**Visit note: arm for loading measuring machines**

The customer runs its measuring machines in three shifts, has its own fitters and pays for every repair. It wants a six-axis robot arm, with gripper, that brings small parts from a table and swaps the measured part for the next in one visit. With similar users, we plan 3,000 a year.

- Payload: 12 kg at the flange, tool included. Reach: 1,441 mm from axis 1 to the wrist centre. Tool loads: 26 N m about axes 4 and 5, 11 N m about axis 6.
- Top speeds, axes 1 to 6: 260, 240, 260, 430, 450 and 720°/s.
- Travel: axis 1 ±170°, axis 2 -90 to +145°, axis 4 ±190°, axis 5 ±140°, axis 6 ±270°.
- Repeatability: ±0.05 mm.
- Parts weigh up to 0.15 kg and must stay gripped if the air fails.
- Mass: 165 kg at most, craned in upright.
- The pedestal exists. Its top is 650 x 400 mm, with axis 1 central and 200 mm from the front edge; the base must stay within it. It has M16 threads on a 290 mm square and 10 mm pins 152 mm to each side of the axis. Two more M16 threads lie 318 mm behind and 22 mm right, and 358 mm behind and 95 mm left.
- Supplies: our present cabinet, and air at 6 bar in 4 mm hose. Near the elbow they want air and a four-pin M12 socket to IEC 61076-2-101.
- Parts and fixtures tear off their present tool lines. Ours must be guarded, follow all wrist travel and be replaceable on site.
- The hall has 10 to 40 °C and coolant mist.
- Fitters must be able to change any motor with the base bolted down, and find the axis zeros without gauges.
- If axis 1, 2 or 3 hits its end of travel at full speed and load, no main structural part may break.

We are robot builders with our own machine shop. Our boring head ends at 100 mm.

---

## What the load asks of each axis

A load of 12 kg that gives 26 N m sits 26 / (12 x 9.81) = 0.22 m beyond J5. Links of 640, 195 and 700 mm, with the shoulder 75 mm ahead of J1, give 75 + 640 + √(195² + 700²) = 1,441.7 mm.

I estimate 60 kg of links beyond J2, centred 0.73 m out when stretched: 430 N m. The load adds 118 N x 1.59 m = 187 N m.

| Axis | Needed, N m | Drive, rated / peak, N m | Motor speed at top speed |
|---|---|---|---|
| J1 | acceleration only | 490 / 1,225 | 4,330 of 5,000 rpm |
| J2 | 617 stretched | 600 / 1,500 | 4,840 of 5,000 |
| J3 | about 220 | 241 / 612 | 4,680 of 5,000 |
| J4 | 26, plus the forearm's offset weight | 41 / 100 | 5,375 of 6,000 |
| J5 | 26 + 11 = 37 | 41 / 90 | 5,060 of 6,000 |
| J6 | 11 | 18 / 35 | 3,600 of 6,000, or 5,850 with J5 |

J5 carries both wrist loads because J6 is driven across it.

## Where the motors and lines go

| Choice | Taken | Rejected |
|---|---|---|
| J1 motor | Hanging in the base, 114 mm behind the axis | On the axis it blocks the cables. Beside the 240 mm drum its 130 mm flange reaches 250 mm out, and the pedestal ends at 200 |
| Lower arm | On one side of the turret, so that it swings past | A fork needs a second cheek and bearing, and closes in the J2 motor |
| J5 and J6 motors | In the forearm, beside the line passage | At the wrist, two motors of 1.5 kg and 124 mm length load the arm's end. Behind the elbow, their shafts fill the hollow J4 axis |
| Tool lines | In a conduit through a 50 mm flange bore | A loop beside the wrist must follow 270° of J6 and catches fixtures |

## Reducers and the hollow wrist

J1 to J3 have bought two-stage cycloidal reducers, whose main bearings also carry the links. J1's is hollow; a 28:86 gear pair brings it to 100:1.

J4 to J6 each have a spur pair, of 24:36 or at J6 of 30:30, and a one-tooth hypoid pinion. J4's ring gear leaves the middle free for the lines, but all three hypoids slide like worms and lose about half the power. J5 gets 1.27 N m x 67.5 x 0.92 x 0.527 = 41.6 N m, rounded down to 41.

A shaft on the J5 line and a mitre pair, whose ring surrounds the flange bore, drive J6. J5's bearing is a crossed-roller ring of 50 x 80 x 13 mm, on one side only. J4 turns in one of 80 x 165 x 22 mm.

The 48 mm conduit is held at the wrist and slides in a forearm bush, so it pays out when J5 bends. Beyond that bush the forearm lies to the right of the axis and leaves the conduit room.

## Structure: stiffness before strength

The lower arm is a closed box, about 104 x 115 mm at mid-length with 12 mm walls. J2's peak puts about 1.5 x 10⁶ N mm x 59 / 6.6 x 10⁶ mm⁴ = 13 MPa on its rounded section, so stiffness and casting set its walls. The turret is of iron, which is stiffer than aluminium, and its weight stays near J1.

## End stops that give way first

Stretched and at top speed, the arm brings an estimated 950, 755 and 185 J to the stops of J1, J2 and J3. Each stop has a steel piece that yields and is then replaced.

- **J1:** a dog with a stem of 22 x 25 mm. Its plastic moment is 25 x 22² / 4 x 450 MPa = 1,360 N m, so a bend of 40° takes 950 J. The stalled drive presses 1,225 / 0.165 = 7.4 kN, at most 195 MPa in the stem, and leaves it straight.
- **J2:** a folding cup, 44 kN x 18.6 mm = 820 J.
- **J3:** a smaller cup, 29 kN x 7.3 mm = 210 J.

## Materials and processes at 3,000 a year

| Pieces | Material | Process and what it asks |
|---|---|---|
| Base, lower arm, elbow, forearm, gear case, wrist and tilting housings | A356 | Gravity die cast, milled; 1.5° draft, generally 3 mm of stock on machined faces |
| Turret | Ductile iron | Sand cast, milled |
| Shoulder, elbow and battery covers | ABS | Injection moulded; 3 mm walls |
| Spur gears and J1 pair | 16MnCr5 | Turned, hobbed, hardened |
| Spindle, hub, flange, cable pipe | C45 | Turned, bearing and seal seats ground |
| Cross shaft | 42CrMo4 | Turned, hardened, ground |
| Input housing, motor plate, gripper block | 6061-T6 | Milled |
| Bearing and guard spacers, partition | 6061-T6 | Turned |
| Brackets, connector plate, motor guard | DC01 | Laser cut, bent where needed |
| Flat covers, line guard, gripper spacer | 5052-H32 | Laser cut, the guard bent |
| Bolt rings, bearing retainers | 42CrMo4 | Laser cut |
| Stop dog / block / cups | S355 / C45 / S235 | Laser cut / milled / turned |

Seats over 100 mm, from the large motors' 110 to the J1 reducer's 182, are beyond the boring head and are jig ground. Motors, reducers, hypoid and mitre sets, bearings, seals, valves and grippers are bought.

## Two grippers, one visit

One gripper faces ahead and one sideways, so J6 and the wrist swap them at the machine. Springs close them, so a part stays held without air. Taking the rated 120 N as the total, each jaw presses 60 N. At a friction of 0.2 they hold 24 N, against 1.5 N of part weight.

## Cables that twist

The harness rises through a 50 mm pipe on J1, passes outside the shoulder, climbs the lower arm under a guard and enters the elbow. A bracket low in the base leaves about 0.42 m of it on the J1 axis: 170° / 0.42 m is about 400° a metre, where I estimate that the hoses bear 450.

The wrist motors' harness and the tool line part from the main harness behind the elbow cover. Each can be changed alone.

## Assembly and repair

Build from the base up: J1 gears and reducer, turret, J2, lower arm, elbow, forearm. The wrist is set and shimmed on the bench, then joined by four screws. Finished harnesses are drawn in before the clips and covers close.

- **J1 motor:** take off the locating and connector plates, lower the motor 32 mm and slide it out rearward.
- **J2 motor:** under the shoulder cover.
- **J3 and J4 motors:** in the open at the elbow. Let J4's load hang down first.
- **J5 and J6 motors:** unplug them through the forearm hatch, and the tool line behind the elbow cover, then draw them out with the wrist. Its four screws stand clear of the wrist's outline.

The brakes are in the motors, so the arm must be propped before one comes off. A forgotten prop drops the arm on the fitter, so bolt-on locks for J2 and J3 must come with the robot. A lock can be forgotten too, so a printed label on the casting beside each of these motors must say: "Lock or prop the arm first. This motor's brake holds it." The locks must bear twice the 617 and 220 N m, which rest on estimated weights; where they seat has to be worked out.

Each axis has a pair of notches, 2 to 3 mm wide. One motor turn moves them by about 4 mm at the tightest axis, so they show the right turn and the encoder finds the rest.

## Check against the brief

The model that follows has neither the arm locks and labels above, nor the flexible conduit, the longer tool line and the further seals called for below. All of them hold up its release, as do J2's overload and the open questions on J5.

- **12 kg at 1,441 mm:** reach met. Payload missed in steady work at full stretch: J2 needs 617 N m against 600 rated, 3% over. The motor holds that with 617 / 121 = 5.1 of its 7 N m, and the peak leaves 883 to accelerate, but the reducer must grow or the links lose 17 / (9.81 x 0.73) = 2.4 kg, and its life there is to be tested. J3 has under a tenth over its estimated 220 N m, which must be worked out from the model.
- **Tool loads:** met on J4 and J6, at 41 and 18 N m of drive; not shown on J5, whose 41 rest on estimated friction. J5 has only 4 N m over its combined load, and the tilting head's own weight takes an estimated 1 to 2 of them, so its drive must be measured, and its motor enlarged if short. On J4 the forearm's offset weight adds about 14 kg x 9.81 x 0.06 m = 8 N m, which leaves 7.
- **Speeds:** met, for each axis alone and together. Where J5 and J6 add up, a 24:36 pair would let the J6 motor reach only 6,000 / 45 x 6 = 800°/s, not 1,170. So J6 has 30:30: 1,170 / 6 x 30 = 5,850 rpm, and 1.27 x 30 x 0.92 x 0.52 = 18.2 N m still covers the 11. The larger pinion would cut 0.3 mm into the gear room's wall, so the 20 mm bore by which it enters runs on through the room.
- **Travel:** J1 and J2 met, with stops at ±171° and -92 to +147°, and J4 and J6 singly; together these overtwist the tool hose. J5 has ±140° bare, but beyond about 105° this gripper can meet the wrist housing: missed with the gripper on. Question to the buyer: is 105° enough there, or is a slimmer gripper worth its cost?
- **Repeatability:** to be tested. The mitre pair's 1.5 minutes of play is 0.04 mm at the side gripper, and the J1 spur pair's 0.24 mm at 86 mm radius, through 32.5:1, is 0.12 mm at full reach. So positions must be approached from one side.
- **Parts of 0.15 kg:** held at rest, also without air; grip at full speed to be tested.
- **Mass:** estimated at 149 of 165 kg with gripper and locating plate; to be weighed with the pieces still missing. Two M12 eyebolts of 340 kg each lift it by the elbow, within 4° of upright.
- **Pedestal:** met. The base and its plate reach 172 of 200 mm ahead, 392 of 450 behind and 182 of 200 sideways, and use all the given holes.
- **Supplies:** air and the elbow's M12 socket met, with 4 mm fittings; the match with the present cabinet is to be tested.
- **Tool lines:** missed: replaceable, but only partly guarded. The conduit covers them at the wrist. Along the lower arm, where a mere sleeve would leave them to the fixtures, a guard of 2 mm sheet covers them from the first clip to the last, and comes off with the clips' three screws. Past the shoulder and the elbow they still run outside in the sleeve, where a fixture can catch them. A flexible conduit must enclose them there; its room over the travel of J2 and J3 has to be worked out. Their life under twist is to be tested: with J4 and J6 turned fully the same way, the tool hose takes at least 460° / 0.99 m = 465° a metre, over the 450 estimated above. That stretch must grow well beyond 460 / 450 = 1.02 m, which may ask for a deeper elbow cover and has to be worked out. In the wrist motors' harness beside them, J4's thin data pairs are the tightest, at an estimated 750° a metre of 820.
- **Mist and temperature:** mist missed, temperature to be tested once the hypoids' heat in the closed wrist at 40 °C is worked out. The gear rooms are sealed, J4's motor has IP67 sockets and the elbow cover has a gasket, but the base's covers have none. The connector plate's tongue stands 0.7 mm free in the motor's door, where a flat gasket would press on nothing, so its seal has to be worked out. The battery and shoulder covers, whose screws don't press on the whole rim, must get soft lips; how these are held has to be worked out too. The gripper block's window, back plate, valve plate and grippers need gaskets, to keep mist off the tool board. The cable way from the elbow's open motor bay must be sealed, and so must both ends of the wrist conduit, where mist gets in to the plain plugs of J5 and J6; how it still slides in its bush has to be worked out.
- **Motor change and zeros:** zeros met. Motor change missed at J2 and J3 until their arm locks are worked out, and met at J4 to J6. At J1 it isn't shown: the lowered motor clears the pedestal by only 1 mm, so the tolerance on its length has to be worked out.
- **End stops:** to be tested by crashing, once the castings behind J2's and J3's cups are worked out; J1's lug sees 115 MPa. J4 to J6 have none, so a lost count there could overtwist the lines; the controller must then block them until notches and lines are checked.
- **Three shifts:** life not shown. J5's pinion bearings are shown only for 7,000 h at rated load and 15 rpm of the axis, less than a year's 8,760. The life and repair cost of drives and lines have to be worked out for the customer's cycle.

design.py (build123d, millimetres) builds the pieces and their assembly, and ends with product, the parts list, where each made piece names the folder of its shop programs. Its other words: bodies: what moves as one, the first standing still; joins: how the copies of a body hold; joints: a tree, each at 0 in the pose drawn; stops: copies that meet at the end of a range; couples: gears, screws, belts and cables; cables: drawn only; order: each copy with the way it comes from, and how far; show: about six seconds of the product at work; stands: false if it is held, hung or bolted down; mounted: what a wall, door or bench holds; yearly: how many are made in a year; spec: the ratings, loads, sizes and flows of such a product; drives: what moves each axis; tools: tool points with their payload; harnesses: wires and cables with their ends, holds and runs, cut to length; tolerances: datums, sizes and fits that matter, by piece. Part 1 of 5:

FILE: design.py
"""Six-axis handling robot with a hollow wrist, 12 kg at 1,441 mm, carrying a twin gripper.

Each link is drawn in the frame of the axis that moves it: x forward, y to the robot's left, z up.
"""
import math
from bisect import bisect
from collections import namedtuple
from functools import cache
from itertools import accumulate

from build123d import *


# ---------------------------------------------------------------- kinds of size
# A place is a Location whose z points out of the metal.
Flat = namedtuple("Flat", "place length width stock")  # a machined face, and the metal that stood on it
Seat = namedtuple("Seat", "place steps lead", defaults=(0.5,))  # a bore in steps of (diameter, depth), with a lead-in
Spigot = namedtuple("Spigot", "place d outer height lead", defaults=(0.5,))  # a pilot that is left standing below its place
Pocket = namedtuple("Pocket", "place length width radius depth")
Holes = namedtuple("Holes", "places d depth kind head pitch", defaults=("through", None, None))  # head: (diameter, height) cleared above
Turned = namedtuple("Turned", "outside inside edge lead", defaults=(0.5, None))  # steps of (diameter, from, to), and their chamfer
Lead = namedtuple("Lead", "end rise length")  # a cone in place of the chamfer at the end of a step, which opens a seal's lip
Gear = namedtuple("Gear", "module teeth start end")
Motor = namedtuple("Motor", "flange spigot circle screw plate shaft reach key stator brake encoder cap plug seal")
Reducer = namedtuple("Reducer", "d body circle count screw flange back front out carrier hollow crank sun disc bolts bolt")
Hypoid = namedtuple("Hypoid", "teeth inner outer face way core start end")  # the ring's toothed face, and the pinion's head below its bore's mouth
Buffer = namedtuple("Buffer", "d height wall floor")

WAYS = {"+x": Rot(0, 90, 90), "-x": Rot(0, -90, -90), "+y": Rot(-90, 0, 0), "-y": Rot(90, 0, 0), "+z": Rot(0, 0, 0), "-z": Rot(180, 0, 0)}


def at(way, x=0, y=0, z=0):
    """A place that looks along an axis. Its own x is the link's x, or lies along y on the faces that look along x."""
    return Pos(x, y, z) * WAYS[way]


def spots(way, *points):
    return [at(way, *p) for p in points]


def polar(radius, angle):
    return radius * math.cos(math.radians(angle)), radius * math.sin(math.radians(angle))


def ring(place, count, circle, start=0, step=None):
    """Places on a bolt circle."""
    return [place * Pos(*polar(circle / 2, start + k * (step or 360 / count))) for k in range(count)]


def zero_mark(place, start, end):
    """A notch along the place's x. Each axis has a pair, in line at its zero; that finds the motor's turn, and the encoder the rest."""
    return Pocket(place * Pos((start + end) / 2, 0) * Rot(0, 0, 90), 2, end - start, 1, 1.5)


# ---------------------------------------------------------------- axes
SHOULDER_AHEAD, SHOULDER_HEIGHT = 75, 450
LOWER_ARM, ELBOW_RISE, FOREARM, FLANGE_OUT = 640, 195, 700, 75
POSE = {"J1": -56, "J2": -18, "J3": -19, "J4": 0, "J5": -89, "J6": 0}  # J3 counts from square to the lower arm
RANGE = {"J1": (-170, 170), "J2": (-90, 145), "J3": (-88, 222), "J4": (-190, 190), "J5": (-140, 140), "J6": (-270, 270)}
# Beyond 105 at J5 this gripper can meet the wrist housing, and the cell's program keeps clear of that.
STOPS = {"J1": (-171, 171), "J2": (-92, 147), "J3": (-89, 223)}  # where the hard stops meet, just past the controller's limits
# Stretched, with 12 kg and at top speed, the arm, its weight and its spinning drives bring 950, 755 and 185 J to the stops of J1, J2 and J3.
# Each stop takes that up in a steel piece that yields before its castings do, and that is renewed after a crash

BASE = Location()
TURRET = Rot(0, 0, POSE["J1"])
ARM = TURRET * Pos(SHOULDER_AHEAD, 0, SHOULDER_HEIGHT) * Rot(0, POSE["J2"], 0)
ELBOW = ARM * Pos(0, 0, LOWER_ARM) * Rot(0, -POSE["J3"], 0)
FORE = ELBOW * Pos(0, 0, ELBOW_RISE) * Rot(POSE["J4"], 0, 0)
WRIST = FORE * Pos(FOREARM, 0, 0) * Rot(0, -POSE["J5"], 0)
HAND = WRIST * Pos(FLANGE_OUT, 0, 0) * Rot(POSE["J6"], 0, 0)

# ---------------------------------------------------------------- shop sizes
DRAFT, STOCK, BLEND, WIDE_BLEND = 1.5, 3, 3, 5  # on castings
CORNER = 5  # on milled blocks
SLIP = 0.03  # play of an h7 pilot in its H7 seat; the drives' seats over 100 are beyond the boring head, and are jig ground
TIGHT, SHRUNK = 0.02, 0.08  # interference of a press fit, and of a shrink fit
NIP = 0.15  # a clamped bearing ring stands so far proud of its seat, which is more than its width may fall short
DOWEL, DOWEL_LENGTH = 4, 10
DOWEL_SLIDING = 4.02  # the reamer for a piece that slides onto two dowels
DOWEL_POSITION = 0.02  # the zone of a dowel hole; both holes of a pair are reamed in the set-up that mills their face
TOOLING = 9  # holes by which large pieces are screwed to their fixtures
# Cups of mild steel that fold up end on: J2's takes 820 J at 44 kN, and J3's 210 J at 29 kN. A stalled drive leaves them whole
BUFFER, SMALL_BUFFER, BUFFER_SCREW = Buffer(22, 28, 1.8, 1), Buffer(20.8, 12, 1.4, 1.5), 4
PLUG = (10, 8)  # DIN 906, in each grease and oil port
SHIM, GASKET = 0.5, 0.5  # a shim is picked from a graded set to put its gear in mesh
CLEAR = {3: 3.4, 4: 4.5, 5: 5.5, 6: 6.6, 8: 9, 10: 11, 12: 13.5, 16: 18}
COARSE, FINE = {3: 0.5, 4: 0.7, 5: 0.8, 6: 1, 8: 1.25, 10: 1.5, 12: 1.75}, {10: 1, 12: 1, 16: 1.5, 32: 1.5}  # pitches of screws, and of plugs and fittings
PITCH = COARSE | FINE  # as the shop taps them, unless a hole names its pitch
HEAD = {3: 5.5, 4: 7, 5: 8.5, 6: 10, 8: 13, 10: 16, 12: 18, 16: 24}  # ISO 4762

# ---------------------------------------------------------------- bought drives
LARGE = Motor(flange=130, spigot=110, circle=145, screw=8, plate=12, shaft=19, reach=36, key=6, stator=110, brake=42, encoder=28, cap=84, plug=26, seal=120)
MEDIUM = Motor(flange=90, spigot=80, circle=100, screw=6, plate=10, shaft=14, reach=30, key=5, stator=82, brake=34, encoder=24, cap=64, plug=20, seal=85)
SMALL = Motor(flange=55, spigot=40, circle=63, screw=4, plate=5, shaft=8, reach=25, key=2, stator=80, brake=26, encoder=18, cap=30, plug=0, seal=49)
SEALED = SMALL._replace(cap=36, plug=18)  # J4's stands in the open, and has screw-locked IP67 sockets
STUB = LARGE._replace(reach=21)  # J1's is ordered with a short shaft
MOTOR_PILOT, INPUT_GRUB = 3, 16
CORD, CORD_GROOVE = 1.5, (2.1, 1.15)  # the O-ring in a motor's flange, and the width and depth of its groove
KEYWAY = {2: 1, 3: 1.4, 5: 2.3, 6: 2.8}  # DIN 6885: depth in the hub, by the key's width
J1_RV = Reducer(d=222, body=182, circle=204, count=12, screw=8, flange=21, back=18, front=48, out=54, carrier=160, hollow=60, crank=55, sun=72, disc=12, bolts=((66, -8), (48, 0), (66, 8)), bolt=10)
J2_RV = Reducer(d=183, body=152, circle=168, count=16, screw=8, flange=22, back=11, front=35, out=48, carrier=126, hollow=32, crank=33, sun=15, disc=9, bolts=((51, -19), (51, 0), (51, 19)), bolt=10)
J3_RV = Reducer(d=133, body=113, circle=123, count=16, screw=5, flange=20, back=10, front=33, out=42, carrier=94, hollow=24, crank=24, sun=10, disc=8, bolts=((39, -21), (39, 0), (39, 21)), bolt=8)
RV_PINS, RV_PIN = 40, 4


def pilot(d):
    return d - SLIP


def dowel_holes(places, d=DOWEL - TIGHT):
    return Holes(places, d, DOWEL_LENGTH / 2 + 0.5, "ream")


def buffer_threads(places):
    return Holes(places, BUFFER_SCREW, 8, "tap")


def buffer_blank(size):
    return Turned([(size.d, 0, size.height)], [], 0.3)


def buffer_cuts(size):
    return {"hollow": Holes([Pos(0, 0, size.height)], size.d - 2 * size.wall, size.height - size.floor, "flat"), "screw hole": Holes([Pos(0, 0, size.floor)], CLEAR[BUFFER_SCREW], size.floor)}


def motor_screws(motor, place, height=0):
    return ring(place * Pos(0, 0, -height) * WAYS["-z"], 4, motor.circle, 45)


def motor_seat(motor, place, *steps):
    return Seat(place * WAYS["-z"], [(motor.spigot, MOTOR_PILOT + 0.5), *steps])


def motor_lead_in(motor, place):
    return Seat(place * WAYS["-z"], [(motor.spigot, 0.5)])


def grub(shaft, z):
    """Where a set screw's tip bears on a shaft, across from the key."""
    return at("-x", -shaft / 2, 0, z)


def case_screws(rv, place, height=0):
    return ring(place * Pos(0, 0, height), rv.count, rv.circle, 180 / rv.count)


def carrier_screws(rv, place, height=0):
    return [place * Pos(*polar(r, post + a), rv.out + height) for post in (60, 180, 300) for r, a in rv.bolts]


# ---------------------------------------------------------------- harness clamps
CLIP_WIDTH, CLIP_BAND, CLIP_TAB = 12, 2, 9
MAIN_BUNDLE, WRIST_BUNDLE, MOTOR_LEADS = 14, 7, 6
BRACKET_SHEET, BRACKET_WIDTH, BRACKET_FOOT, BRACKET_LEG, LONG_LEG = 3, 50, 56, 86, 136
BRACKET_HOLES = spots("+z", (47, -15, BRACKET_SHEET), (47, 15, BRACKET_SHEET))
BRACKET_CLIP, TOOL_CLIP, BASE_CLIP = (at("-x", 0, y, leg - 11) * Rot(0, 0, turn) for y, leg, turn in ((-18, BRACKET_LEG, 90), (19, BRACKET_LEG - 30, -90), (16, LONG_LEG, -90)))

# ---------------------------------------------------------------- base and J1
FOOT, FOOT_THICK, ANCHOR_PITCH = 343, 22, 290
BASE_WALL, BASE_TOP, TOWER_TOP, DRUM, DRUM_TOP = 10, 185, 262, 240, 276
BASE_PLAN = [(-152, -128), (125, -128), (155, -72), (155, 100), (110, 126), (-110, 126), (-152, 98)]
TOWER_PLAN = [(-230, -86), (-40, -86), (-40, 116), (-230, 116)]
BASE_RIB, BASE_RIB_WIDTH, BASE_RIB_ANGLE = [(100, 178), (161, 178), (128, 238), (100, 238)], 42, -42
BASE_POST, BASE_POST_TOP = [(85, 50), (148, 50), (148, 94), (112, 116), (85, 116)], 232
DECK_UNDER, DECK_TOP, CHAMBER_TOP, CHAMBER = 198, 226, 250, 208
BASE_SIDE, BASE_REAR = -122, -223
J1_PINION, J1_WHEEL = Gear(2, 28, 7, 23), Gear(2, 86, 0, 14)
J1_CENTRES = J1_PINION.module * (J1_PINION.teeth + J1_WHEEL.teeth) / 2
J1_MESH, J1_MOTOR_FACE, J1_MOTOR_DROP = 172.5, 213, 32
# The motor hangs in the base, and is changed with the robot bolted down: the locating plate comes off, and the connector plate,
# whose inserts and hoses stay in the base; then it is lowered until its pinion is free, and slid out through the rear
J1_MOTOR = Pos(*polar(J1_CENTRES, J1_MESH), J1_MOTOR_FACE)
J1_ROTOR = J1_MOTOR * Rot(0, 0, J1_MESH + 180 / J1_PINION.teeth)
J1_REDUCER = Pos(0, 0, DRUM_TOP)
J1_CARRIER = J1_REDUCER * Rot(0, 0, 30)
J1_PINION_AT, J1_WHEEL_AT = J1_ROTOR * Pos(0, 0, 7), Pos(0, 0, DECK_TOP + 2) * Rot(0, 0, J1_MESH)
J1_PINION_SEAT = 15
J1_PINION_BLANK = Turned([(34, 0, J1_PINION.start), (60, *J1_PINION[2:])], [(LARGE.shaft, 0, J1_PINION_SEAT), (28, J1_PINION_SEAT, J1_PINION.end)])
J1_WHEEL_BLANK = Turned([(176, 0, 14)], [(70, 0, 14)])
J1_WHEEL_CUTS = {"screw holes": Holes(ring(at("-z", z=7), 6, 84), CLEAR[5], 7, head=(9.5, 7)), "tooling holes": Holes(ring(Pos(0, 0, J1_WHEEL.end), 4, 130, 45), TOOLING, J1_WHEEL.end)}
J1_BEARING, J1_SEAL = (65, 85, 10), (56, 70, 8)  # the lower bearing is pressed onto the centre gear on the bench; its outer ring slides into the base's H7 seat
J1_BEARING_AT, J1_SEAL_AT = Pos(0, 0, DECK_TOP - 12), Pos(0, 0, DECK_TOP - 24)
J1_TOP_BEARING_AT = J1_REDUCER * Pos(0, 0, -J1_RV.back)  # in the carrier: both meshes of the centre gear lie between its bearings
BASE_BRACKET = Rot(0, 0, 90) * at("-z", MAIN_BUNDLE / 2 + CLIP_BAND, 0, DECK_UNDER)  # its clip faces the side window
BOX_PLAN, BOX_BOTTOM, BOX_TOP, BOX_WALL = [(-142, BASE_SIDE), (-139, -182), (90, -182), (122, BASE_SIDE)], 52, 183, 3
BOX_FLANGE, BOX_SCREWS = (-116, 96, 31), [(x, BASE_SIDE, 43) for x in (-100, -10, 80)]
BOX_RIB, BOX_RIB_THICK = [(BASE_SIDE, 33), (BASE_SIDE, 57), (BASE_SIDE - 46, 57)], 2.2  # one on each side of a screw
JUNCTION, JUNCTION_SIZE, SHEET = at("-y", -8, BASE_SIDE, 118), (204, 116), 2
JUNCTION_SCREWS = [(x, y) for x in (-96, 96) for y in (-44, 44)]
JUNCTION_BOARD, JUNCTION_BOARD_SIZE, STANDOFF = Pos(40, 0, 0) * WAYS["-z"], (76, 52), 8
JUNCTION_BOARD_HOLES = [(x, y) for x in (-33, 33) for y in (-21, 21)]
BATTERY, BATTERY_SIZE, BATTERY_SCREWS = Pos(-30, 0, SHEET), (108, 58, 19), [Pos(-22, 0), Pos(22, 0)]
CELL, CELLS = (26, 50), spots("+x", *[(x, y, 15) for x in (-50, 0) for y in (-14, 14)])  # IEC R14
PANEL, PANEL_SIZE, DOOR = at("-x", BASE_REAR, 15, 128), (158, 200), 134  # the door behind it reaches from the floor to the motor's face
PANEL_SCREWS = [(x, y) for x in (-73.5, 73.5) for y in (-90, -6, 78)]
SOCKET, SOCKET_CUTOUT, SOCKET_SCREWS = Pos(-44, 0, SHEET), (36, 112), [(x, y) for x in (-16, 16) for y in (-65, 65)]  # heavy-duty size 24 B
POWER_INSERT, SIGNAL_INSERT = (-55, -11), (-11, 55)
AIR_INLETS, EARTH_STUD, EARTH_NUT, EARTH_RING = [(-2, -24), (-2, 4)], (4, 52), 4.7, 0.8
DATUM = -228  # the base's milled rear edge, which is pushed against the locating plate
APRON_PLAN, APRON_BOLTS = [(-392, -68), (DATUM, -68), (DATUM, 180), (-392, 180)], [(-318, -22), (-358, 95)]
APRON_THICK, ANCHOR = 20, 16
APRON_CUTS = {"bolt head seats": Holes([Pos(*p, APRON_THICK) for p in APRON_BOLTS], 26, 10, "flat")}  # DIN 974-1, for low heads
# A dog under the turret meets either flank of a low lug on the tower. It bears the stalled drive's 7.4 kN unbent;
# in a crash its stem bends by 40 degrees at 1,360 N m, which takes 950 J and puts at most 50 kN, 115 MPa, on the lug
DOG_RADIUS, DOG_THICK, DOG_STEM, DOG_FOOT, DOG_DROP, DOG_SUNK, DOG_SCREWS = 165, 25, 22, (78, 16), 69, 6, (-27, 27)
J1_LUG_FROM, J1_LUG_TO, J1_LUG_HEIGHT, J1_LUG_FLARE = 144, 200, DRUM_TOP + STOCK - TOWER_TOP, math.radians(180 - STOPS["J1"][1])
J1_LUG = [(-r, side * (r * math.tan(J1_LUG_FLARE) - DOG_STEM / 2 / math.cos(J1_LUG_FLARE))) for r, side in ((J1_LUG_TO, -1), (J1_LUG_FROM, -1), (J1_LUG_FROM, 1), (J1_LUG_TO, 1))]
BASE_CUTS = {
    "tooling holes": Holes(spots("+z", *[(x, y, FOOT_THICK) for x in (-90, 90) for y in (-152, 152)]), TOOLING, FOOT_THICK),
    "mounting face": Flat(at("-z", -27), 412, 350, STOCK),
    "datum edge": Pocket(at("-z", DATUM - 11, 15), 22, 220, 8.5, APRON_THICK + 8),
    "locating pin holes": Holes(spots("-z", (0, -152, 0), (0, 152, 0)), 10, FOOT_THICK, "ream through"),  # for the pedestal's pins
    "motor face": Flat(J1_MOTOR * at("-z", -5), 141, 131, STOCK),
    "bracket face": Flat(BASE_BRACKET * Pos(BRACKET_FOOT / 2, 0), 70, 64, STOCK),
    "motor seat": motor_seat(LARGE, J1_MOTOR, (64, DECK_TOP - J1_MOTOR_FACE + 1)),
    "motor threads": Holes(motor_screws(LARGE, J1_MOTOR), 8, DECK_TOP - J1_MOTOR_FACE, "tap through"),
    "bracket threads": Holes([BASE_BRACKET * p * Pos(0, 0, -BRACKET_SHEET) for p in BRACKET_HOLES], 5, 11, "tap"),
    "reducer face": Seat(J1_REDUCER * Pos(0, 0, STOCK), [(DRUM + 4, STOCK)], 0),
    "reducer seat": Seat(J1_REDUCER, [(J1_RV.body, DRUM_TOP - CHAMBER_TOP + 1)], 1),
    "bearing and seal seats": Seat(Pos(0, 0, DECK_TOP), [(J1_BEARING[1], 12), (78, 14), (J1_SEAL[1], 24), (60, 32)]),
    "reducer threads": Holes(case_screws(J1_RV, J1_REDUCER), 8, 16, "tap"),
    "zero mark": zero_mark(J1_REDUCER, J1_RV.d / 2, DRUM / 2 + 1),
    "anchor holes": Holes([Pos(x * ANCHOR_PITCH / 2, y * ANCHOR_PITCH / 2, FOOT_THICK - 2) for x in (-1, 1) for y in (-1, 1)], CLEAR[ANCHOR], FOOT_THICK - 2, head=(30, 2)),
    "side face": Flat(at("-y", -10, BASE_SIDE, 115), 350, 170, 6),
    "side window": Pocket(JUNCTION, 178, 104, 11, 14),
    "junction threads": Holes([JUNCTION * Pos(*p) for p in JUNCTION_SCREWS], 4, 12, "tap through"),
    "cover threads": Holes(spots("-y", *BOX_SCREWS), 5, 13, "tap through"),
    "panel threads": Holes([PANEL * Pos(*p) for p in PANEL_SCREWS], 5, 13, "tap through"),
    "grease port": Holes([Pos(-140, 60, TOWER_TOP - 2)], 10, 11, "tap through", (18, 2)),
    "grease drain": Holes([at("+y", 0, 118, 238)], 10, 15, "tap through"),
}

# ---------------------------------------------------------------- turret and J2
FLOOR_UNDER, FLOOR_TOP, WALL_OUT, WALL_IN = 328, 348, -85, -53
FLOOR_PLAN = [(-89, WALL_OUT), (184, WALL_OUT), (179, 88), (130, 152), (-34, 152), (-85, 70)]
HOOD_RIM, HOOD_WALL, HOOD_SEAT, COLLAR_HOLE = 338, 3, 4.2, 8
HOOD_PLANE = Plane((0, 0, HOOD_RIM), x_dir=(0, 1, 0), z_dir=(0, 0, 1))
# Rows of a sculpted body: place along it, from and to across, from and to in height, and how full each side is (2: an ellipse).
HOOD_ROWS = [(-51.5, -191, 96, 0, 214, 3.1, 3.1), (20, -190, 95, 0, 208, 3.1, 3.1), (70, -189, 93, 0, 201, 3.1, 3.1), (94, -187, 83, 0, 199, 3.2, 3.1), (114, -175, 72, 0, 196, 3.4, 3.1),
             (135, -160, 58, 0, 182, 3.3, 3.1), (153, -146, 46, 0, 166, 3.3, 3.1), (161, -135, 36, 0, 154, 3.3, 3.1), (165, -123, 24, 0, 141, 3.3, 3.1)]
HOOD_END = Plane((0, 164.5, HOOD_RIM), z_dir=(0, *polar(1, 1)))
WALL_ROWS = [(WALL_OUT - STOCK, -192, 97, 0, 215, 3.1, 3.1), (WALL_IN, *HOOD_ROWS[0][1:])]
HOOD_SCREWS = [at("+x", 186, -28, 364), at("-x", -91, -28, 364), at("-x", -89.7, 45, 364)]
J2_REDUCER = at("-y", SHOULDER_AHEAD, WALL_OUT, SHOULDER_HEIGHT)
J2_MOTOR = at("-y", SHOULDER_AHEAD, -50, SHOULDER_HEIGHT) * Rot(0, 0, 180)
J2_CARRIER = at("-y", 0, WALL_OUT, 0)
STOP_RADIUS, STOP_ANGLE, STOP_SPREAD, STOP_OUT = 109, 149, 26, -120  # the arm's stop block, and the angle from its middle to a buffer's face
FRONT_FACE, REAR_FACE = STOP_ANGLE - STOPS["J2"][1] - STOP_SPREAD, STOP_ANGLE - STOPS["J2"][0] + STOP_SPREAD


def round_j2(*points):
    """Points of the turret's wall from their radius and angle about J2."""
    return [(SHOULDER_AHEAD + x, SHOULDER_HEIGHT + z) for x, z in (polar(*p) for p in points)]


FRONT_STOP = [(140, 352), (186, 352), *round_j2((121.5, FRONT_FACE), (98, FRONT_FACE)), (140, 376)]
REAR_STOP = round_j2((98, REAR_FACE), (121.5, REAR_FACE), (114, REAR_FACE + 20), (98, REAR_FACE + 20))
MARK_LUG = [(22, 540), (62, 544), (58, 564), (26, 564)]
EYEBOLT, EYEBOLT_SHANK = Pos(78, -68, 550), (10, 17)  # it hoists the turret onto the base; the whole robot is slung from the elbow's lifting threads
J2_VENT = Pos(106, -63, 545)
# J1's grease goes in under the reducer, rises through its discs and crank bearings, and leaves above a crank
J1_VENT = at("-y", 0, WALL_OUT, 340)
DOG_SEAT = at("-z", DOG_RADIUS, 0, FLOOR_UNDER + DOG_SUNK)
DOG_AT = at("+x", DOG_RADIUS - DOG_THICK / 2, 0, FLOOR_UNDER + DOG_SUNK)
DOG_CUTS = {"screw holes": Holes(spots("-y", *[(x, -DOG_FOOT[1], DOG_THICK / 2) for x in DOG_SCREWS]), CLEAR[12], DOG_FOOT[1])}
PIPE = Turned([(J1_SEAL[0], -130, -6), (J1_RV.hollow - SLIP, -6, 0), (77, 0, 4)], [(50, -130, 4)], 1)
PIPE_AT, PIPE_SCREWS = J1_CARRIER * Pos(0, 0, J1_RV.out), ring(Pos(), 3, 68, 30)
PIPE_CUTS = {"screw holes": Holes([p * Pos(0, 0, 4) for p in PIPE_SCREWS], CLEAR[4], 4)}
GLAND, GLAND_THREAD = at("-y", -54, WALL_OUT, 372), 32  # the finished plugs pass its hole, and its halves close round the harness afterward
TURRET_CLIP = Pos(-34, 40, FLOOR_TOP + 0.5) * Rot(0, 0, 90)
TURRET_CUTS = {
    "underside": Flat(at("-z", 48, 35, FLOOR_UNDER), 300, 270, 6),
    "carrier seat": Seat(at("-z", z=FLOOR_UNDER), [(J1_RV.carrier, 2), (78, 11), (56, 28)]),
    "carrier screw holes": Holes([p * WAYS["-z"] for p in carrier_screws(J1_RV, J1_CARRIER)], CLEAR[10], 13),
    "tooling holes": Holes(spots("-z", *[(x, y, FLOOR_UNDER) for x, y in ((-15, 130), (110, 130), (130, 0), (-62, 0))]), TOOLING, 26),
    "carrier screw seats": Holes(carrier_screws(J1_RV, J1_CARRIER, 26), 17, 13, "flat"),
    "clip thread": Holes([TURRET_CLIP], 5, 10, "tap", (50, 3)),
    "dog seat": Pocket(DOG_SEAT * Pos(6, 0, DOG_SUNK), 52, DOG_FOOT[0] + 0.3, 6.5, DOG_SUNK),
    "dog threads": Holes([DOG_SEAT * Pos(0, y) for y in DOG_SCREWS], 12, 23, "tap", pitch=COARSE[12]),
    "J1 vent riser": Holes([at("-z", 0, -J1_RV.crank - 7, FLOOR_UNDER + 2)], 8, 14, "flat"),
    "J1 vent": Holes([J1_VENT], 10, 10, "tap", (16, STOCK)),
    "J1 vent passage": Holes([J1_VENT], 6, 22),
    "eyebolt thread": Holes([EYEBOLT], EYEBOLT_SHANK[0], EYEBOLT_SHANK[1] + 2.5, "tap", (27, 6), COARSE[10]),
    "zero mark": zero_mark(J2_REDUCER * Pos(0, 0, STOCK) * Rot(0, 0, STOP_ANGLE), 118, 142),
    "grease vent": Holes([J2_VENT], 10, 12, "tap", (16, 6)),
    "vent passage": Holes([J2_VENT], 6, 55),
    "reducer face": Seat(J2_REDUCER * Pos(0, 0, STOCK), [(J2_RV.d + 3, STOCK)], 0),
    "reducer seat": Seat(J2_REDUCER, [(J2_RV.body, J2_RV.back + 2), (LARGE.spigot, 39)], 1),
    "reducer threads": Holes(case_screws(J2_RV, J2_REDUCER), 8, 16, "tap"),
    "gland thread": Holes([GLAND], GLAND_THREAD, 34, "tap through", (42, STOCK)),
    "motor face": Flat(J2_MOTOR * WAYS["-z"], 146, 146, STOCK),
    "motor seat": motor_lead_in(LARGE, J2_MOTOR),
    "motor threads": Holes(motor_screws(LARGE, J2_MOTOR), 8, 15, "tap"),
    "front cover thread": Holes(HOOD_SCREWS[:1], 6, 10, "tap", (42, 3)),
    "rear cover threads": Holes(HOOD_SCREWS[1:], 6, 10, "tap", (42, 3)),
}

# ---------------------------------------------------------------- lower arm and J3
ARM_PLANE = Plane((0, 0, 0), x_dir=(0, 0, 1), z_dir=(-1, 0, 0))
ARM_ROWS = [(-85, -148, -120, -14, 14, 2.6, 7), (-78, -163, -120, -36, 36, 2.6, 7), (-60, -185, -120, -61, 61, 2.8, 7), (-30, -207, -120, -80, 80, 3, 7), (0, -218, -120, -85, 85, 3.2, 7),
            (40, -223, -120, -81, 82, 3.2, 7), (75, -225, -121, -71, 77, 3.2, 6), (125, -229, -125, -59, 73, 3.2, 4.5), (213, -234, -128, -45, 75, 3.2, 3.6), (319, -233, -129, -38, 77, 3.2, 3.6),
            (424, -225, -126, -38, 74, 3.2, 3.6), (529, -209, -116, -48, 68, 3.2, 4), (595, -198, -101, -61, 66, 3.2, 6), (640, -188, -99, -68, 68, 3, 7), (675, -172, -99, -59, 59, 2.8, 7),
            (698, -150, -99, -37, 37, 2.6, 7), (708, -126, -99, -12, 12, 2.6, 7)]
ARM_ROOM = [(14, -202, -162, -52, 52, 3, 3), (56, -212, -157, -65, 68, 3, 3.4), (90, -215, -137, -54, 63, 3, 3.4), (125, -216, -139, -45, 59, 3, 3.4), (213, -222, -140, -33, 63, 3, 3.4), (319, -221, -141, -26, 65, 3, 3.4),
            (424, -213, -138, -26, 62, 3, 3.4), (529, -197, -129, -35, 55, 3, 3.4), (580, -189, -119, -46, 55, 3, 3.4), (606, -184, -129, -50, 54, 3, 3.4), (630, -170, -132, -34, 34, 3, 3)]
J3_SEAT = -66
J3_CARRIER = at("-y", 0, J3_SEAT, LOWER_ARM)
SHOULDER_HUB, ELBOW_HUB = at("+y", 0, -123, 0), at("+y", 0, -102, LOWER_ARM)
SHOULDER_WEB, ELBOW_WEB, SHOULDER_CUP, ELBOW_CUP = 19, 16, 122, 96
ARM_CLIPS = [at("-x", -80, y, z) * Rot(0, 0, -90 + lean) for y, z, lean in ((-205, 215, 3), (-196, 375, 3), (-184, 535, 3))]
# A guard keeps fixtures off the lines from the first clip to the last. It stands on spacers over the clips, and shares their screws
LINE_GUARD, LINE_GUARD_LENGTH, GUARD_RISE = (-12, 33, -24, -45), 350, 23  # the insides of its two walls, and their ends below its roof
GUARD_SPACER = Turned([(10, 0, GUARD_RISE)], [(CLEAR[5], 0, GUARD_RISE)], 0.3)
LINE_GUARD_AT = ARM_CLIPS[1] * Pos(0, 0, CLIP_BAND + GUARD_RISE)
RING_THICK = 3  # the screw heads bear on a steel ring, which spreads their preload over the aluminium
ARM_LUG, ARM_LUG_END, ARM_LUG_ROOT = [(-52, 538), (2.8, 538), (2.8, 562), (-52, 562)], -73, (-46, 20, -97)  # the root's rear, front and end
ELBOW_LUG, J3_BUFFER_AT, ARM_BUFFER_REACH = [(-96, 13), (-42, 13), (-42, 36), (-96, 36)], (88, -84.5), 82  # y, z and x, y on the elbow
# At each end of J3 the two lugs meet square, with a buffer between them
ARM_BUFFER = Pos(0, 0, LOWER_ARM) * Rot(0, -STOPS["J3"][1], 0) * at("-z", ARM_BUFFER_REACH, J3_BUFFER_AT[1], ELBOW_LUG[2][1] + SMALL_BUFFER.height)
# J2's stop block sits in a pocket of a cast ear, whose wall takes the folding buffer's force
STOP_BLOCK, STOP_SUNK, STOP_HEIGHT, STOP_EAR, STOP_EAR_THICK = (60, 28), 14, 27, (130, 6, 110), 33
STOP_BLOCK_AT = SHOULDER_HUB * Rot(0, 0, -90 - STOP_ANGLE) * Pos(0, STOP_RADIUS)
STOP_FLANKS = [Pos(0, -STOP_RADIUS) * Rot(0, 0, -side * STOP_SPREAD) * Pos(0, STOP_RADIUS + 1) * Rot(0, 0, 90 - 90 * side) * Pos(-BUFFER.height, 0) for side in (1, -1)]
BLOCK_BUFFERS = [flank * at("+x", z=STOP_HEIGHT - 1 - BUFFER.d / 2) for flank in STOP_FLANKS]
STOP_BLOCK_CUTS = {**{f"flank {k}": Pocket(flank * Pos(11, 0, STOP_HEIGHT), 22, 60, 8.5, STOP_HEIGHT) for k, flank in enumerate(STOP_FLANKS, 1)},
                   "screw hole": Holes([Pos(0, 0, STOP_HEIGHT - 13)], CLEAR[10], STOP_HEIGHT - 13 + STOP_SUNK, head=(17, 13)),
                   "buffer threads": buffer_threads(BLOCK_BUFFERS), "zero mark": zero_mark(Pos(0, 0, STOP_HEIGHT) * Rot(0, 0, 90), 10, 17)}
ARM_BOSS, ARM_PADS = at("+x", 60, -180, 612), spots("+y", (0, -121, 190), (0, -123, 245))
ARM_CUTS = {
    "shoulder face": Flat(SHOULDER_HUB * Pos(-20, -20), 230, 230, STOCK + 1),
    "shoulder seat": Seat(SHOULDER_HUB, [(J2_RV.carrier, 10)], 1),
    "elbow face": Flat(ELBOW_HUB * Pos(0, -2), 140, 150, STOCK),
    "elbow seat": Seat(ELBOW_HUB, [(J3_RV.carrier, 6)], 1),
    "stop block seat": Pocket(STOP_BLOCK_AT, STOP_BLOCK[0] + 0.2, STOP_BLOCK[1] + 0.2, CORNER - 0.5, STOP_SUNK),
    "stop block thread": Holes([STOP_BLOCK_AT * Pos(0, 0, -STOP_SUNK)], 10, 19, "tap through", pitch=COARSE[10]),
    "buffer thread": buffer_threads([ARM_BUFFER]),
    "zero mark": zero_mark(ELBOW_HUB * Rot(0, 0, -90), 54, 71),
    "shoulder screw face": Seat(J2_CARRIER * Pos(0, 0, J2_RV.out + SHOULDER_WEB + STOCK), [(SHOULDER_CUP - 2, STOCK)], 0),
    "elbow screw face": Seat(J3_CARRIER * Pos(0, 0, J3_RV.out + ELBOW_WEB + STOCK), [(ELBOW_CUP - 2, STOCK)], 0),
    "shoulder screw holes": Holes(carrier_screws(J2_RV, J2_CARRIER, SHOULDER_WEB), CLEAR[10], SHOULDER_WEB),
    "elbow screw holes": Holes(carrier_screws(J3_RV, J3_CARRIER, ELBOW_WEB), CLEAR[8], ELBOW_WEB),
    "grease ports": Holes([J2_CARRIER * Pos(0, 0, J2_RV.out + SHOULDER_WEB), J3_CARRIER * Pos(0, 0, J3_RV.out + ELBOW_WEB)], 10, SHOULDER_WEB, "tap through"),
    "clip threads": Holes(ARM_CLIPS, 5, 10, "tap"),
    "accessory thread": Holes([ARM_BOSS], 6, 9, "tap"),
}

# ---------------------------------------------------------------- wrist pinion shafts, alike on J4, J5 and J6
# Their z starts at the mouth of the bearing bore and points at the motor.
SPUR_PINION, SPUR_WHEEL = Gear(0.6, 24, 6, 16), Gear(0.6, 36, 7, 15)
SPUR_CENTRES = SPUR_PINION.module * (SPUR_PINION.teeth + SPUR_WHEEL.teeth) / 2
SPUR_PINION_BLANK = Turned([(15.6, 6, 16), (12.8, 16, 24)], [(SMALL.shaft, 6, 24)], 0.3)
SPUR_GRUB = grub(pilot(SMALL.shaft), 20)
SPUR_PINION_CUTS = {"set screw thread": Holes([grub(SPUR_PINION_BLANK.outside[1][0], 20)], 3, 2.6, "tap through")}
SPUR_WHEEL_BLANK = Turned([(15.5, 0, 7), (22.8, 7, 15)], [(10, 0, 15)], 0.3)
# The J6 motor also turns when J5 tilts. Its pair is even, so that both axes can run at top speed together
J6_SPUR_PINION, J6_SPUR_WHEEL = SPUR_PINION._replace(teeth=30), SPUR_WHEEL._replace(teeth=30)
J6_SPUR_PINION_BLANK = SPUR_PINION_BLANK._replace(outside=[(19.2, 6, 16), (12.8, 16, 24)])
J6_SPUR_WHEEL_BLANK = SPUR_WHEEL_BLANK._replace(outside=[(15.5, 0, 7), (19.2, 7, 15)])
SPURS = {"J4": (SPUR_PINION, SPUR_WHEEL), "J5": (SPUR_PINION, SPUR_WHEEL), "J6": (J6_SPUR_PINION, J6_SPUR_WHEEL)}
SPUR_ROOM, MOTOR_WALL = 23, 8
# A back-to-back pair behind the head takes the thrust, 1 kN at J5's rated load: over 7,000 h at 15 rpm of the axis, as reducers are rated.
# The tail bearing floats in the spacer, which is of aluminium and grows with the housing, so that the retainer's clamp stays when warm.
PINION_BEARING, TAIL_BEARING, J4_SPAN, WRIST_SPAN = (12, 32, 10), (12, 24, 6), 42, 104
PAIR = 2 * PINION_BEARING[2]
# The neck widens from the tooth's root to a collar, and a fillet under the shim joins that to the journal.
# J6's is worked hardest: 7.6 MPa of bending for each N m, with its notch 220 at the rated torque and 430 at the peak, against 500 without end.
PINION_COLLAR, PINION_FILLET, PINION_SHIM = (18, 3), 1, (14, 20, 1)
RETAINER_THICK, RETAINER_BORE, RETAINER_EAR, RETAINER_SCREWS = 5, 18, 4.5, [Pos(-20.5, 0), Pos(20.5, 0)]
RETAINER_TURN = {"J4": Rot(0, 0, 40), "J5": Rot(0, 0, -42), "J6": Rot(0, 0, 20)}
J4_SPACER, WRIST_SPACER = (Turned([(pilot(PINION_BEARING[1]), PAIR - span, NIP)], [(TAIL_BEARING[1], PAIR - span, NIP)], 0.3) for span in (J4_SPAN, WRIST_SPAN))
# The nut clamps through these, not through the balls.
J4_SLEEVE, WRIST_SLEEVE = (Turned([(16, PAIR - span, -TAIL_BEARING[2])], [(12.4, PAIR - span, -TAIL_BEARING[2])], 0.2) for span in (J4_SPAN, WRIST_SPAN))


def wrist_motor(shaft, angle):
    """The motor's place beside its pinion shaft."""
    return shaft * Pos(*polar(SPUR_CENTRES, angle), SPUR_ROOM + MOTOR_WALL) * WAYS["-z"]


def wheel_in_mesh(shaft, angle, teeth):
    return shaft * Rot(0, 0, angle + 180 / teeth)


def pinion_in_mesh(shaft, angle):
    return shaft * Pos(*polar(SPUR_CENTRES, angle)) * Rot(0, 0, angle + 180)


# ---------------------------------------------------------------- elbow housing and J4
ELBOW_PARTING, BARREL, BARREL_REAR, BARREL_FRONT = 78, 212, -30, 150
ELBOW_FRONT = [(-71, -69), (32, -69), (48, -59), (116, -59), (116, 40), (62, 76), (62, 130), (-62, 130), (-62, 90), (-71, 66)]  # y, z
ELBOW_ROUND = 68
ELBOW_BAY = [(-50, -48), (120, -48), (120, 76), (-50, 76)]  # x, z
# The neck between bay and barrel is cored out to even walls
NECK_AT, CABLE_WAY = Pos(0, 0, 70), [(-18, -46), (26, -46), (26, 47), (-18, 47)]
NECK_POCKETS = [(0, -46), (66, -46), (66, 14), (0, 14)], [(0, -20), (34, -20), (34, 47), (0, 47)]
ELBOW_TOP = 303
ELBOW_PAD = [(-70, 260), (70, 260), (40, ELBOW_TOP + 4), (-40, ELBOW_TOP + 4)]
ELBOW_WING = [(80, 150), (158, 158), (172, 207), (152, 228), (80, 236)]
ELBOW_WING_ROOM = [(108, 163), (150, 168), (160, 204), (147, 218), (108, 222)]
ELBOW_BUFFER = Pos(ELBOW_PARTING, 0, ELBOW_LUG[0][1]) * Rot(0, -DRAFT, 0) * at("-z", J3_BUFFER_AT[0] - ELBOW_PARTING, J3_BUFFER_AT[1])
J3_REDUCER, J3_MOTOR = at("-y", 0, J3_SEAT, 0), at("-y", 0, -36, 0)
J4_LINE = Pos(0, 0, ELBOW_RISE)
J4_SLANT, J4_OFFSET, J4_PAD, J4_FLOOR = 40, 30, 112, 8
J4_SHAFT = Pos(ELBOW_PARTING, 0, ELBOW_RISE) * Rot(180 + J4_SLANT, 0, 0) * Pos(0, J4_OFFSET, J4_PAD + J4_FLOOR)
J4_BEARING, J4_BEARING_AT, J4_CIRCLES = (80, 165, 22), BARREL_FRONT - 3, (97, 148)  # crossed roller ring, size 124
J4_FRONT_SEAL, J4_REAR_SEAL = (115, 130, 12), (65, 80, 8)
J4_RING_BACK, J4_RING_WEB, PARTITION_AT = 104, 8, 42
SPINDLE_LEAD = Lead(J4_BEARING_AT, 2.75, 6)  # DIN 3760: the spindle enters the front seal against its lip, where no fitting sleeve can be drawn out
SPINDLE = Turned([(J4_REAR_SEAL[0], 29, 94), (68 - SLIP, 94, J4_RING_BACK), (J4_FRONT_SEAL[0], J4_RING_BACK, J4_BEARING_AT), (80 - SLIP, J4_BEARING_AT, 157)], [(57, 29, 157)], 1, SPINDLE_LEAD)
SPINDLE_CUTS = {"forearm screw holes": Holes(ring(at("-z", z=135), 10, J4_CIRCLES[0]), CLEAR[5], 12, head=(9.5, 31)),
                "ring gear threads": Holes(ring(at("-z", z=J4_RING_BACK), 10, J4_CIRCLES[0], 18), 5, 10, "tap")}
PARTITION = Turned([(pilot(180), 0, 14)], [(J4_REAR_SEAL[1], 0, 8), (68, 8, 14)])
PARTITION_PLACE = J4_LINE * at("-x", PARTITION_AT)
ELBOW_BRACKET = Pos(0, WRIST_BUNDLE / 2 + CLIP_BAND, 14) * Rot(0, 0, 90)
PARTITION_CUTS = {"screw holes": Holes(ring(Pos(0, 0, 14), 6, 169), CLEAR[4], 14),
                  "bracket threads": Holes([ELBOW_BRACKET * p * Pos(0, 0, -BRACKET_SHEET) for p in BRACKET_HOLES], 5, 9, "tap")}
INPUT_BODY, INPUT_MIDDLE, INPUT_NOSE = (78, 62), 9, 40
INPUT_SCREWS, PLATE_SCREWS, PLATE_DOWELS = [(x, y) for x in (-23, 21) for y in (-25, 25)], [(-13, -24), (-13, 24)], [(6, -26), (31, 26)]
INPUT_CLIP = at("+x", INPUT_MIDDLE + INPUT_BODY[0] / 2, 12, -1) * Rot(0, 0, -90)
INPUT_CUTS = {
    "clip thread": Holes([INPUT_CLIP], 5, 8, "tap"),
    "oil drain": Holes([at("+y", 8, INPUT_BODY[1] / 2, 11)], 10, 13, "tap through"),
    "gear room": Pocket(Pos(4, 0, SPUR_ROOM), 52, 37, 4.5, SPUR_ROOM),
    "bearing seat": Seat(Pos(), [(PINION_BEARING[1], J4_SPAN), (26, J4_SPAN + 3)]),
    "screw holes": Holes([Pos(*p) for p in INPUT_SCREWS], CLEAR[5], J4_FLOOR, head=(9.5, SPUR_ROOM)),
    "retainer threads": Holes([RETAINER_TURN["J4"] * p for p in RETAINER_SCREWS], 4, J4_FLOOR + 0.5, "tap"),
    "dowel holes": dowel_holes([Pos(*p, SPUR_ROOM) for p in PLATE_DOWELS]),
    "motor threads": Holes(motor_screws(SMALL, wrist_motor(Pos(), 0), -MOTOR_WALL) + [Pos(*p, SPUR_ROOM) for p in PLATE_SCREWS], 4, 10, "tap"),
    "nose": Spigot(at("-z", z=-J4_SPAN - 2), INPUT_NOSE - SLIP, 120, J4_SPAN + 2 - J4_FLOOR),
}
MOTOR_PLATE_CUTS = {"motor seat": motor_seat(SMALL, wrist_motor(Pos(), 0), (20, MOTOR_WALL + 1)),
                    "dowel holes": Holes([Pos(*p, SPUR_ROOM + MOTOR_WALL) for p in PLATE_DOWELS], DOWEL_SLIDING, MOTOR_WALL, "ream through"),
                    "screw holes": Holes([p * Pos(0, 0, MOTOR_WALL) for p in INPUT_CUTS["motor threads"].places], CLEAR[4], MOTOR_WALL)}
DOME, DOME_DEPTH, DOME_ROUND, DOME_WALL, DOME_BRIM = 184, 58, 36, 3, 206
DOME_PLACE, DOME_SCREWS = J4_LINE * at("-x", BARREL_REAR), ring(Pos(), 6, 195)
# The clip stands on a post, which keeps the harness outside the sweep of the stop, and backs the stop's lug.
ELBOW_CLIP, CLIP_POST = at("+x", ELBOW_PARTING + 23, -54, 41) * Rot(0, 0, 20), [(-70, -16), (-45, -16), (-45, 54), (-70, 54)]
TOOL_SOCKET, AIR_OUTLET, TOOL_SOCKET_SCREWS = at("+y", 12, 157, 202), at("+y", 12, 157, 175), ring(Pos(), 4, 24, 45)
# The robot is craned with all axes at zero, by two DIN 580 M12 eyebolts (54 across, 340 kg each) that are taken out once it is bolted down.
# In that pose they stand 0.8 m above its centre of mass, and it hangs within 4 degrees of upright
LIFTING_THREADS = spots("+z", (54, -22, ELBOW_TOP), (94, 22, ELBOW_TOP))
J3_VENT = at("-x", 2 - ELBOW_ROUND, -44)
# The floor under the J3 motor's end is a plate of its own, so that the mill reaches the motor's face
TRAY, TRAY_WIDTH, TRAY_RISE, TRAY_SCREWS = (-10, 20, 80), 70, 10, [(0, -22), (0, 22)]
TRAY_AT = Pos(ELBOW_PARTING, 0, ELBOW_FRONT[0][1]) * Rot(0, DRAFT, 0) * Pos(-37, 14, -BRACKET_SHEET) * Rot(0, 0, 90)
ELBOW_CUTS = {
    "guard threads": Holes([TRAY_AT * at("-z", *p, BRACKET_SHEET) for p in TRAY_SCREWS], 5, 10, "tap"),
    "tooling holes": Holes(spots("-x", *[(-ELBOW_ROUND, y, z) for y in (-15, 60) for z in (0, 52)]), TOOLING, 19),
    "front face": Flat(J4_LINE * at("+x", BARREL_FRONT), 216, 216, STOCK),
    "bearing and seal seats": Seat(J4_LINE * at("+x", BARREL_FRONT), [(J4_BEARING[1] + SLIP, 3), (J4_FRONT_SEAL[1], 16), (120, 33)]),
    "bearing threads": Holes(ring(J4_LINE * at("+x", J4_BEARING_AT), 10, J4_CIRCLES[1]), 5, 11, "tap"),
    "clip thread": Holes([ELBOW_CLIP], 5, 10, "tap"),
    "grease vent": Holes([J3_VENT], 10, 12, "tap", (16, 3)),
    "vent passage": Holes([J3_VENT], 6, 28),
    "rear face": Seat(DOME_PLACE * Pos(0, 0, STOCK), [(DOME_BRIM + 4, STOCK)], 0),
    "partition seat": Seat(PARTITION_PLACE * Pos(0, 0, 14), [(180, 14)], 0),
    "partition threads": Holes(ring(PARTITION_PLACE, 6, 169), 4, 10, "tap"),
    "cover threads": Holes([DOME_PLACE * p for p in DOME_SCREWS], 4, 10, "tap"),
    "reducer face": Seat(J3_REDUCER * Pos(0, 0, 5), [(J3_RV.d + 6, 5)], 0),
    "reducer seat": Seat(J3_REDUCER, [(J3_RV.body, J3_RV.back + 2), (MEDIUM.spigot, 31)], 1),
    "reducer threads": Holes(case_screws(J3_RV, J3_REDUCER), 5, 12, "tap"),
    "motor face": Flat(J3_MOTOR * WAYS["-z"], 94, 94, STOCK),
    "motor threads": Holes(motor_screws(MEDIUM, J3_MOTOR), 6, 11.5, "tap"),
    "socket face": Pocket(at("+y", 12, 173, 189), 28, 56, 6.5, 16),
    "socket hole": Holes([TOOL_SOCKET], 16, 10),
    "socket threads": Holes([TOOL_SOCKET * p for p in TOOL_SOCKET_SCREWS], 3, 7, "tap"),
    "air thread": Holes([AIR_OUTLET], 10, 10, "tap through"),
    "input face": Flat(J4_SHAFT * Pos(10, 0, -J4_FLOOR), 90, 66, STOCK),
    "input seat": Seat(J4_SHAFT * Pos(0, 0, -J4_FLOOR), [(INPUT_NOSE, 50)]),
    "input threads": Holes([J4_SHAFT * Pos(*p, -J4_FLOOR) for p in INPUT_SCREWS], 5, 10, "tap"),
    "equipment face": Flat(Pos(65, 0, ELBOW_TOP), 140, 100, 4),
    "equipment threads": Holes(spots("+z", *[(x, y, ELBOW_TOP) for x in (20, 110) for y in (-25, 25)]), 6, 10, "tap"),
    "lifting threads": Holes(LIFTING_THREADS, 12, 23, "tap", pitch=COARSE[12]),
    "oil port": Holes([Pos(65, 0, 294)], 10, 21, "tap through", (18, 10)),
    "buffer thread": buffer_threads([ELBOW_BUFFER]),
    "J3 zero mark": zero_mark(J3_REDUCER * Pos(0, 0, 1.5) * Rot(0, 0, 90), 68, 78),
    "J4 zero mark": zero_mark(J4_LINE * at("+x", BARREL_FRONT), 84, 100),
}

# ---------------------------------------------------------------- forearm
ROOT, NOSE, WRIST_REAR, WRIST_IN = J4_BEARING_AT + J4_BEARING[2], 519, 550, 52

FORE_ROWS = [(ROOT - 11, -63, 63, -63, 63, 2, 2), (182, -67, 64, -64, 64, 2, 2), (215, -84, 60, -64, 64, 2.2, 2.1), (255, -102, 42, -64, 64, 2.5, 2.3), (295, -113, 4, -63, 64, 2.7, 2.8),
             (335, -119, -38, -62, 64, 2.9, 4), (365, -124, -43, -62, 64, 3.2, 5), (430, -130, -43, -65, 66, 4.2, 5), (NOSE + STOCK, -134, -41, -67, 67, 4.2, 5)]
FORE_ROOM = [(190, -36, 36, -36, 36, 2, 2), (202, -60, 50, -52, 52, 2.1, 2), (220, -76, 49, -55, 55, 2.2, 2.1), (255, -92, 32, -55, 55, 2.5, 2.3), (295, -104, -9, -54, 55, 2.7, 2.8),
             (335, -111, -50, -54, 56, 2.9, 4), (365, -116, -55, -54, 56, 3.2, 4.5), (420, -122, -55, -57, 59, 4.1, 4.5), (465, -123, -55, -58, 59, 4.2, 4.5), (495, -121, -65, -57, 57, 4.6, 4.6),
             (NOSE + STOCK + 1, -120, -67, -56, 56, 4.6, 4.6)]
NOSE_ROWS = [(NOSE - STOCK, -134, -41, -67, 67, 4.2, 5), (530, -132, -41.5, -66, 66, 4, 5), (542, -124, -44, -61, 61, 3.5, 5), (WRIST_REAR + STOCK, -110, -47, -54, 54, 3, 5)]
PASSAGE, CONDUIT_GROOVE, COLLAR, COLLAR_END = 50, 45, 66, 325  # the conduit is 48 over its ribs
J5_SHAFT, J6_SHAFT = at("-x", WRIST_REAR, -79, 21), at("-x", WRIST_REAR, -82, -14)
J5_MOTOR_ANGLE, J6_MOTOR_ANGLE = 32, -47
HATCH, HATCH_SIZE, HATCH_OPENING = at("+y", 400, -46, 0), (120, 84), (-47, 47, -27, 27)
HATCH_SCREWS = [(x, y) for x in (-53, 0, 53) for y in (-35, 35)]
# The gear case's four screws stand outside the wrist's outline, so that a straight driver reaches them past the finished wrist.
NOSE_SCREWS, WRIST_SCREWS = [(-128, -14), (-128, 18), (-63, -61), (-63, 61)], [(-61, 48), (-88, 48), (-61, -43), (-88, -43)]
NOSE_DOWELS, WRIST_DOWELS = [(-128, 2), (-48, 2)], [(-74, 48), (-74, -45)]
FORE_CLIP = at("+y", 372, -108, 16) * Rot(0, 0, 90)
CUFF_AT, CUFF_SEAT, CUFF_LENGTH, COLLAR_BORE = at("+x", COLLAR_END), 55, 25, 52
CUFF = Turned([(CUFF_SEAT + SHRUNK, -CUFF_LENGTH, 0)], [(PASSAGE, -CUFF_LENGTH, 0)], 0.8)  # a plain bush in which the conduit slides
FORE_CUTS = {
    "root end": Flat(at("-x", ROOT - 8), 136, 136, STOCK),
    "root pilot": Spigot(at("-x", ROOT - 8), J4_BEARING[0] - SLIP, 140, 8),
    "root shoulder": Spigot(at("-x", ROOT), 112, 140, 2),
    "passage": Seat(at("-x", ROOT - 8), [(57, 31)], 1),
    "root threads": Holes(ring(at("-x", ROOT), 10, J4_CIRCLES[0]), 5, 13, "tap"),
    "front face": Flat(at("+x", NOSE, -90), 100, 140, STOCK),
    "flange room": Pocket(at("+x", NOSE, -94, 1.7), 58, 114, 10.5, 12),
    "motor mouth": Pocket(at("+x", NOSE - 12, -94, 1.7), 58, 114, 22, 98),
    "dowel holes": dowel_holes([at("+x", NOSE, *p) for p in NOSE_DOWELS]),
    "front threads": Holes([at("+x", NOSE, *p) for p in NOSE_SCREWS], 5, 12, "tap"),
    "conduit seat": Seat(CUFF_AT, [(CUFF_SEAT, CUFF_LENGTH)], 0),
    "zero mark": zero_mark(at("+y", ROOT, 64), 1, 14),
    "hatch face": Flat(HATCH, 126, 110, 8),
    "hatch threads": Holes([HATCH * Pos(*p) for p in HATCH_SCREWS], 4, 12, "tap through"),
    "clip thread": Holes([FORE_CLIP], 5, 9, "tap", (16, 2)),
}
NOSE_CUTS = {
    "rear face": Flat(at("-x", NOSE, -90), 100, 140, STOCK),
    "J5 motor seat": motor_seat(SMALL, wrist_motor(J5_SHAFT, J5_MOTOR_ANGLE), (20, MOTOR_WALL + 4)),
    "J6 motor seat": motor_seat(SMALL, wrist_motor(J6_SHAFT, J6_MOTOR_ANGLE), (20, MOTOR_WALL + SPUR_ROOM + 1)),  # clears the larger pinion all through the gear room
    "motor threads": Holes(motor_screws(SMALL, wrist_motor(J5_SHAFT, J5_MOTOR_ANGLE)) + motor_screws(SMALL, wrist_motor(J6_SHAFT, J6_MOTOR_ANGLE)), 4, 8.5, "tap"),
    "wrist screw holes": Holes([at("-x", WRIST_REAR - 20, *p) for p in WRIST_SCREWS], CLEAR[5], 20, head=(9, WRIST_REAR - 20 - NOSE)),
    "front face": Flat(at("+x", WRIST_REAR, -80), 90, 130, STOCK),
    "gear room": Pocket(at("+x", WRIST_REAR, -82, 2.5), 50, 78, 6.5, SPUR_ROOM),
    "dowel holes": dowel_holes([at("-x", NOSE, *p) for p in NOSE_DOWELS] + [at("+x", WRIST_REAR, *p) for p in WRIST_DOWELS], DOWEL_SLIDING),
    "screw recess": Pocket(at("+x", WRIST_REAR - 4, -133.3, 2), 20, 42, 4.5, WRIST_REAR - NOSE - 14),
    "forearm screw holes": Holes([at("+x", NOSE + 10, *p) for p in NOSE_SCREWS], CLEAR[5], 10, head=(9, WRIST_REAR - NOSE - 10)),
}

# ---------------------------------------------------------------- wrist, J5 and J6
# J5 parts count their z outward from the wrist centre, and J6 parts toward the flange.
J5_LINE, J6_LINE, CENTRE = at("-y"), at("+x"), Pos(FOREARM, 0, 0)
WRIST_DRUM, WRIST_HEIGHT, WRIST_OUT, WRIST_SLANT = 100, 110, 96, 6
WRIST_SIDE = CENTRE * at("-y", y=-WRIST_OUT) * Rot(0, WRIST_SLANT, 0)
WRIST_COVER_LENGTH, WRIST_COVER_THICK = 136, 3
WRIST_ROOM, HEAD_ROOM = (571, 626, -37, 37), (659, 695, -32, 32)  # cored on both sides of the pinions' bearings
WRIST_COVER_SCREWS = [polar(45.5, a) for a in (-90, -30, 30, 90)] + [(x, s * y) for x, y in ((-62, 43), (-123, 32)) for s in (-1, 1)]
THIN_BEARING, WRIST_SEAL, TUBE_SEAL, CROSS_BEARING = (60, 76, 8), (64, 72, 4), (54, 60, 4), (15, 35, 11)
# J5's crossed roller ring carries the wrist and both hypoid meshes: 20.9 kN static, against 8 kN at J5's peak and 12 kN with J6's added
J5_BEARING = (50, 80, 13)
J5_BEARING_END = WRIST_IN + J5_BEARING[2]
# A seal ring bears on its bearing's outer ring, which stands proud, and sealant fills the gap at its rim.
SEAL_RING, SEAL_RING_CIRCLE = Turned([(94, 0, 5)], [(WRIST_SEAL[1], 0, 5)], 0.3), 86
ZERO_ANGLE = 12
SEAL_RING_CUTS = {"screw holes": Holes(ring(Pos(0, 0, 2), 6, SEAL_RING_CIRCLE, 30), CLEAR[3], 2, head=(6, 3)), "zero mark": zero_mark(Pos(0, 0, 5) * Rot(0, 0, -ZERO_ANGLE), 41, 50)}
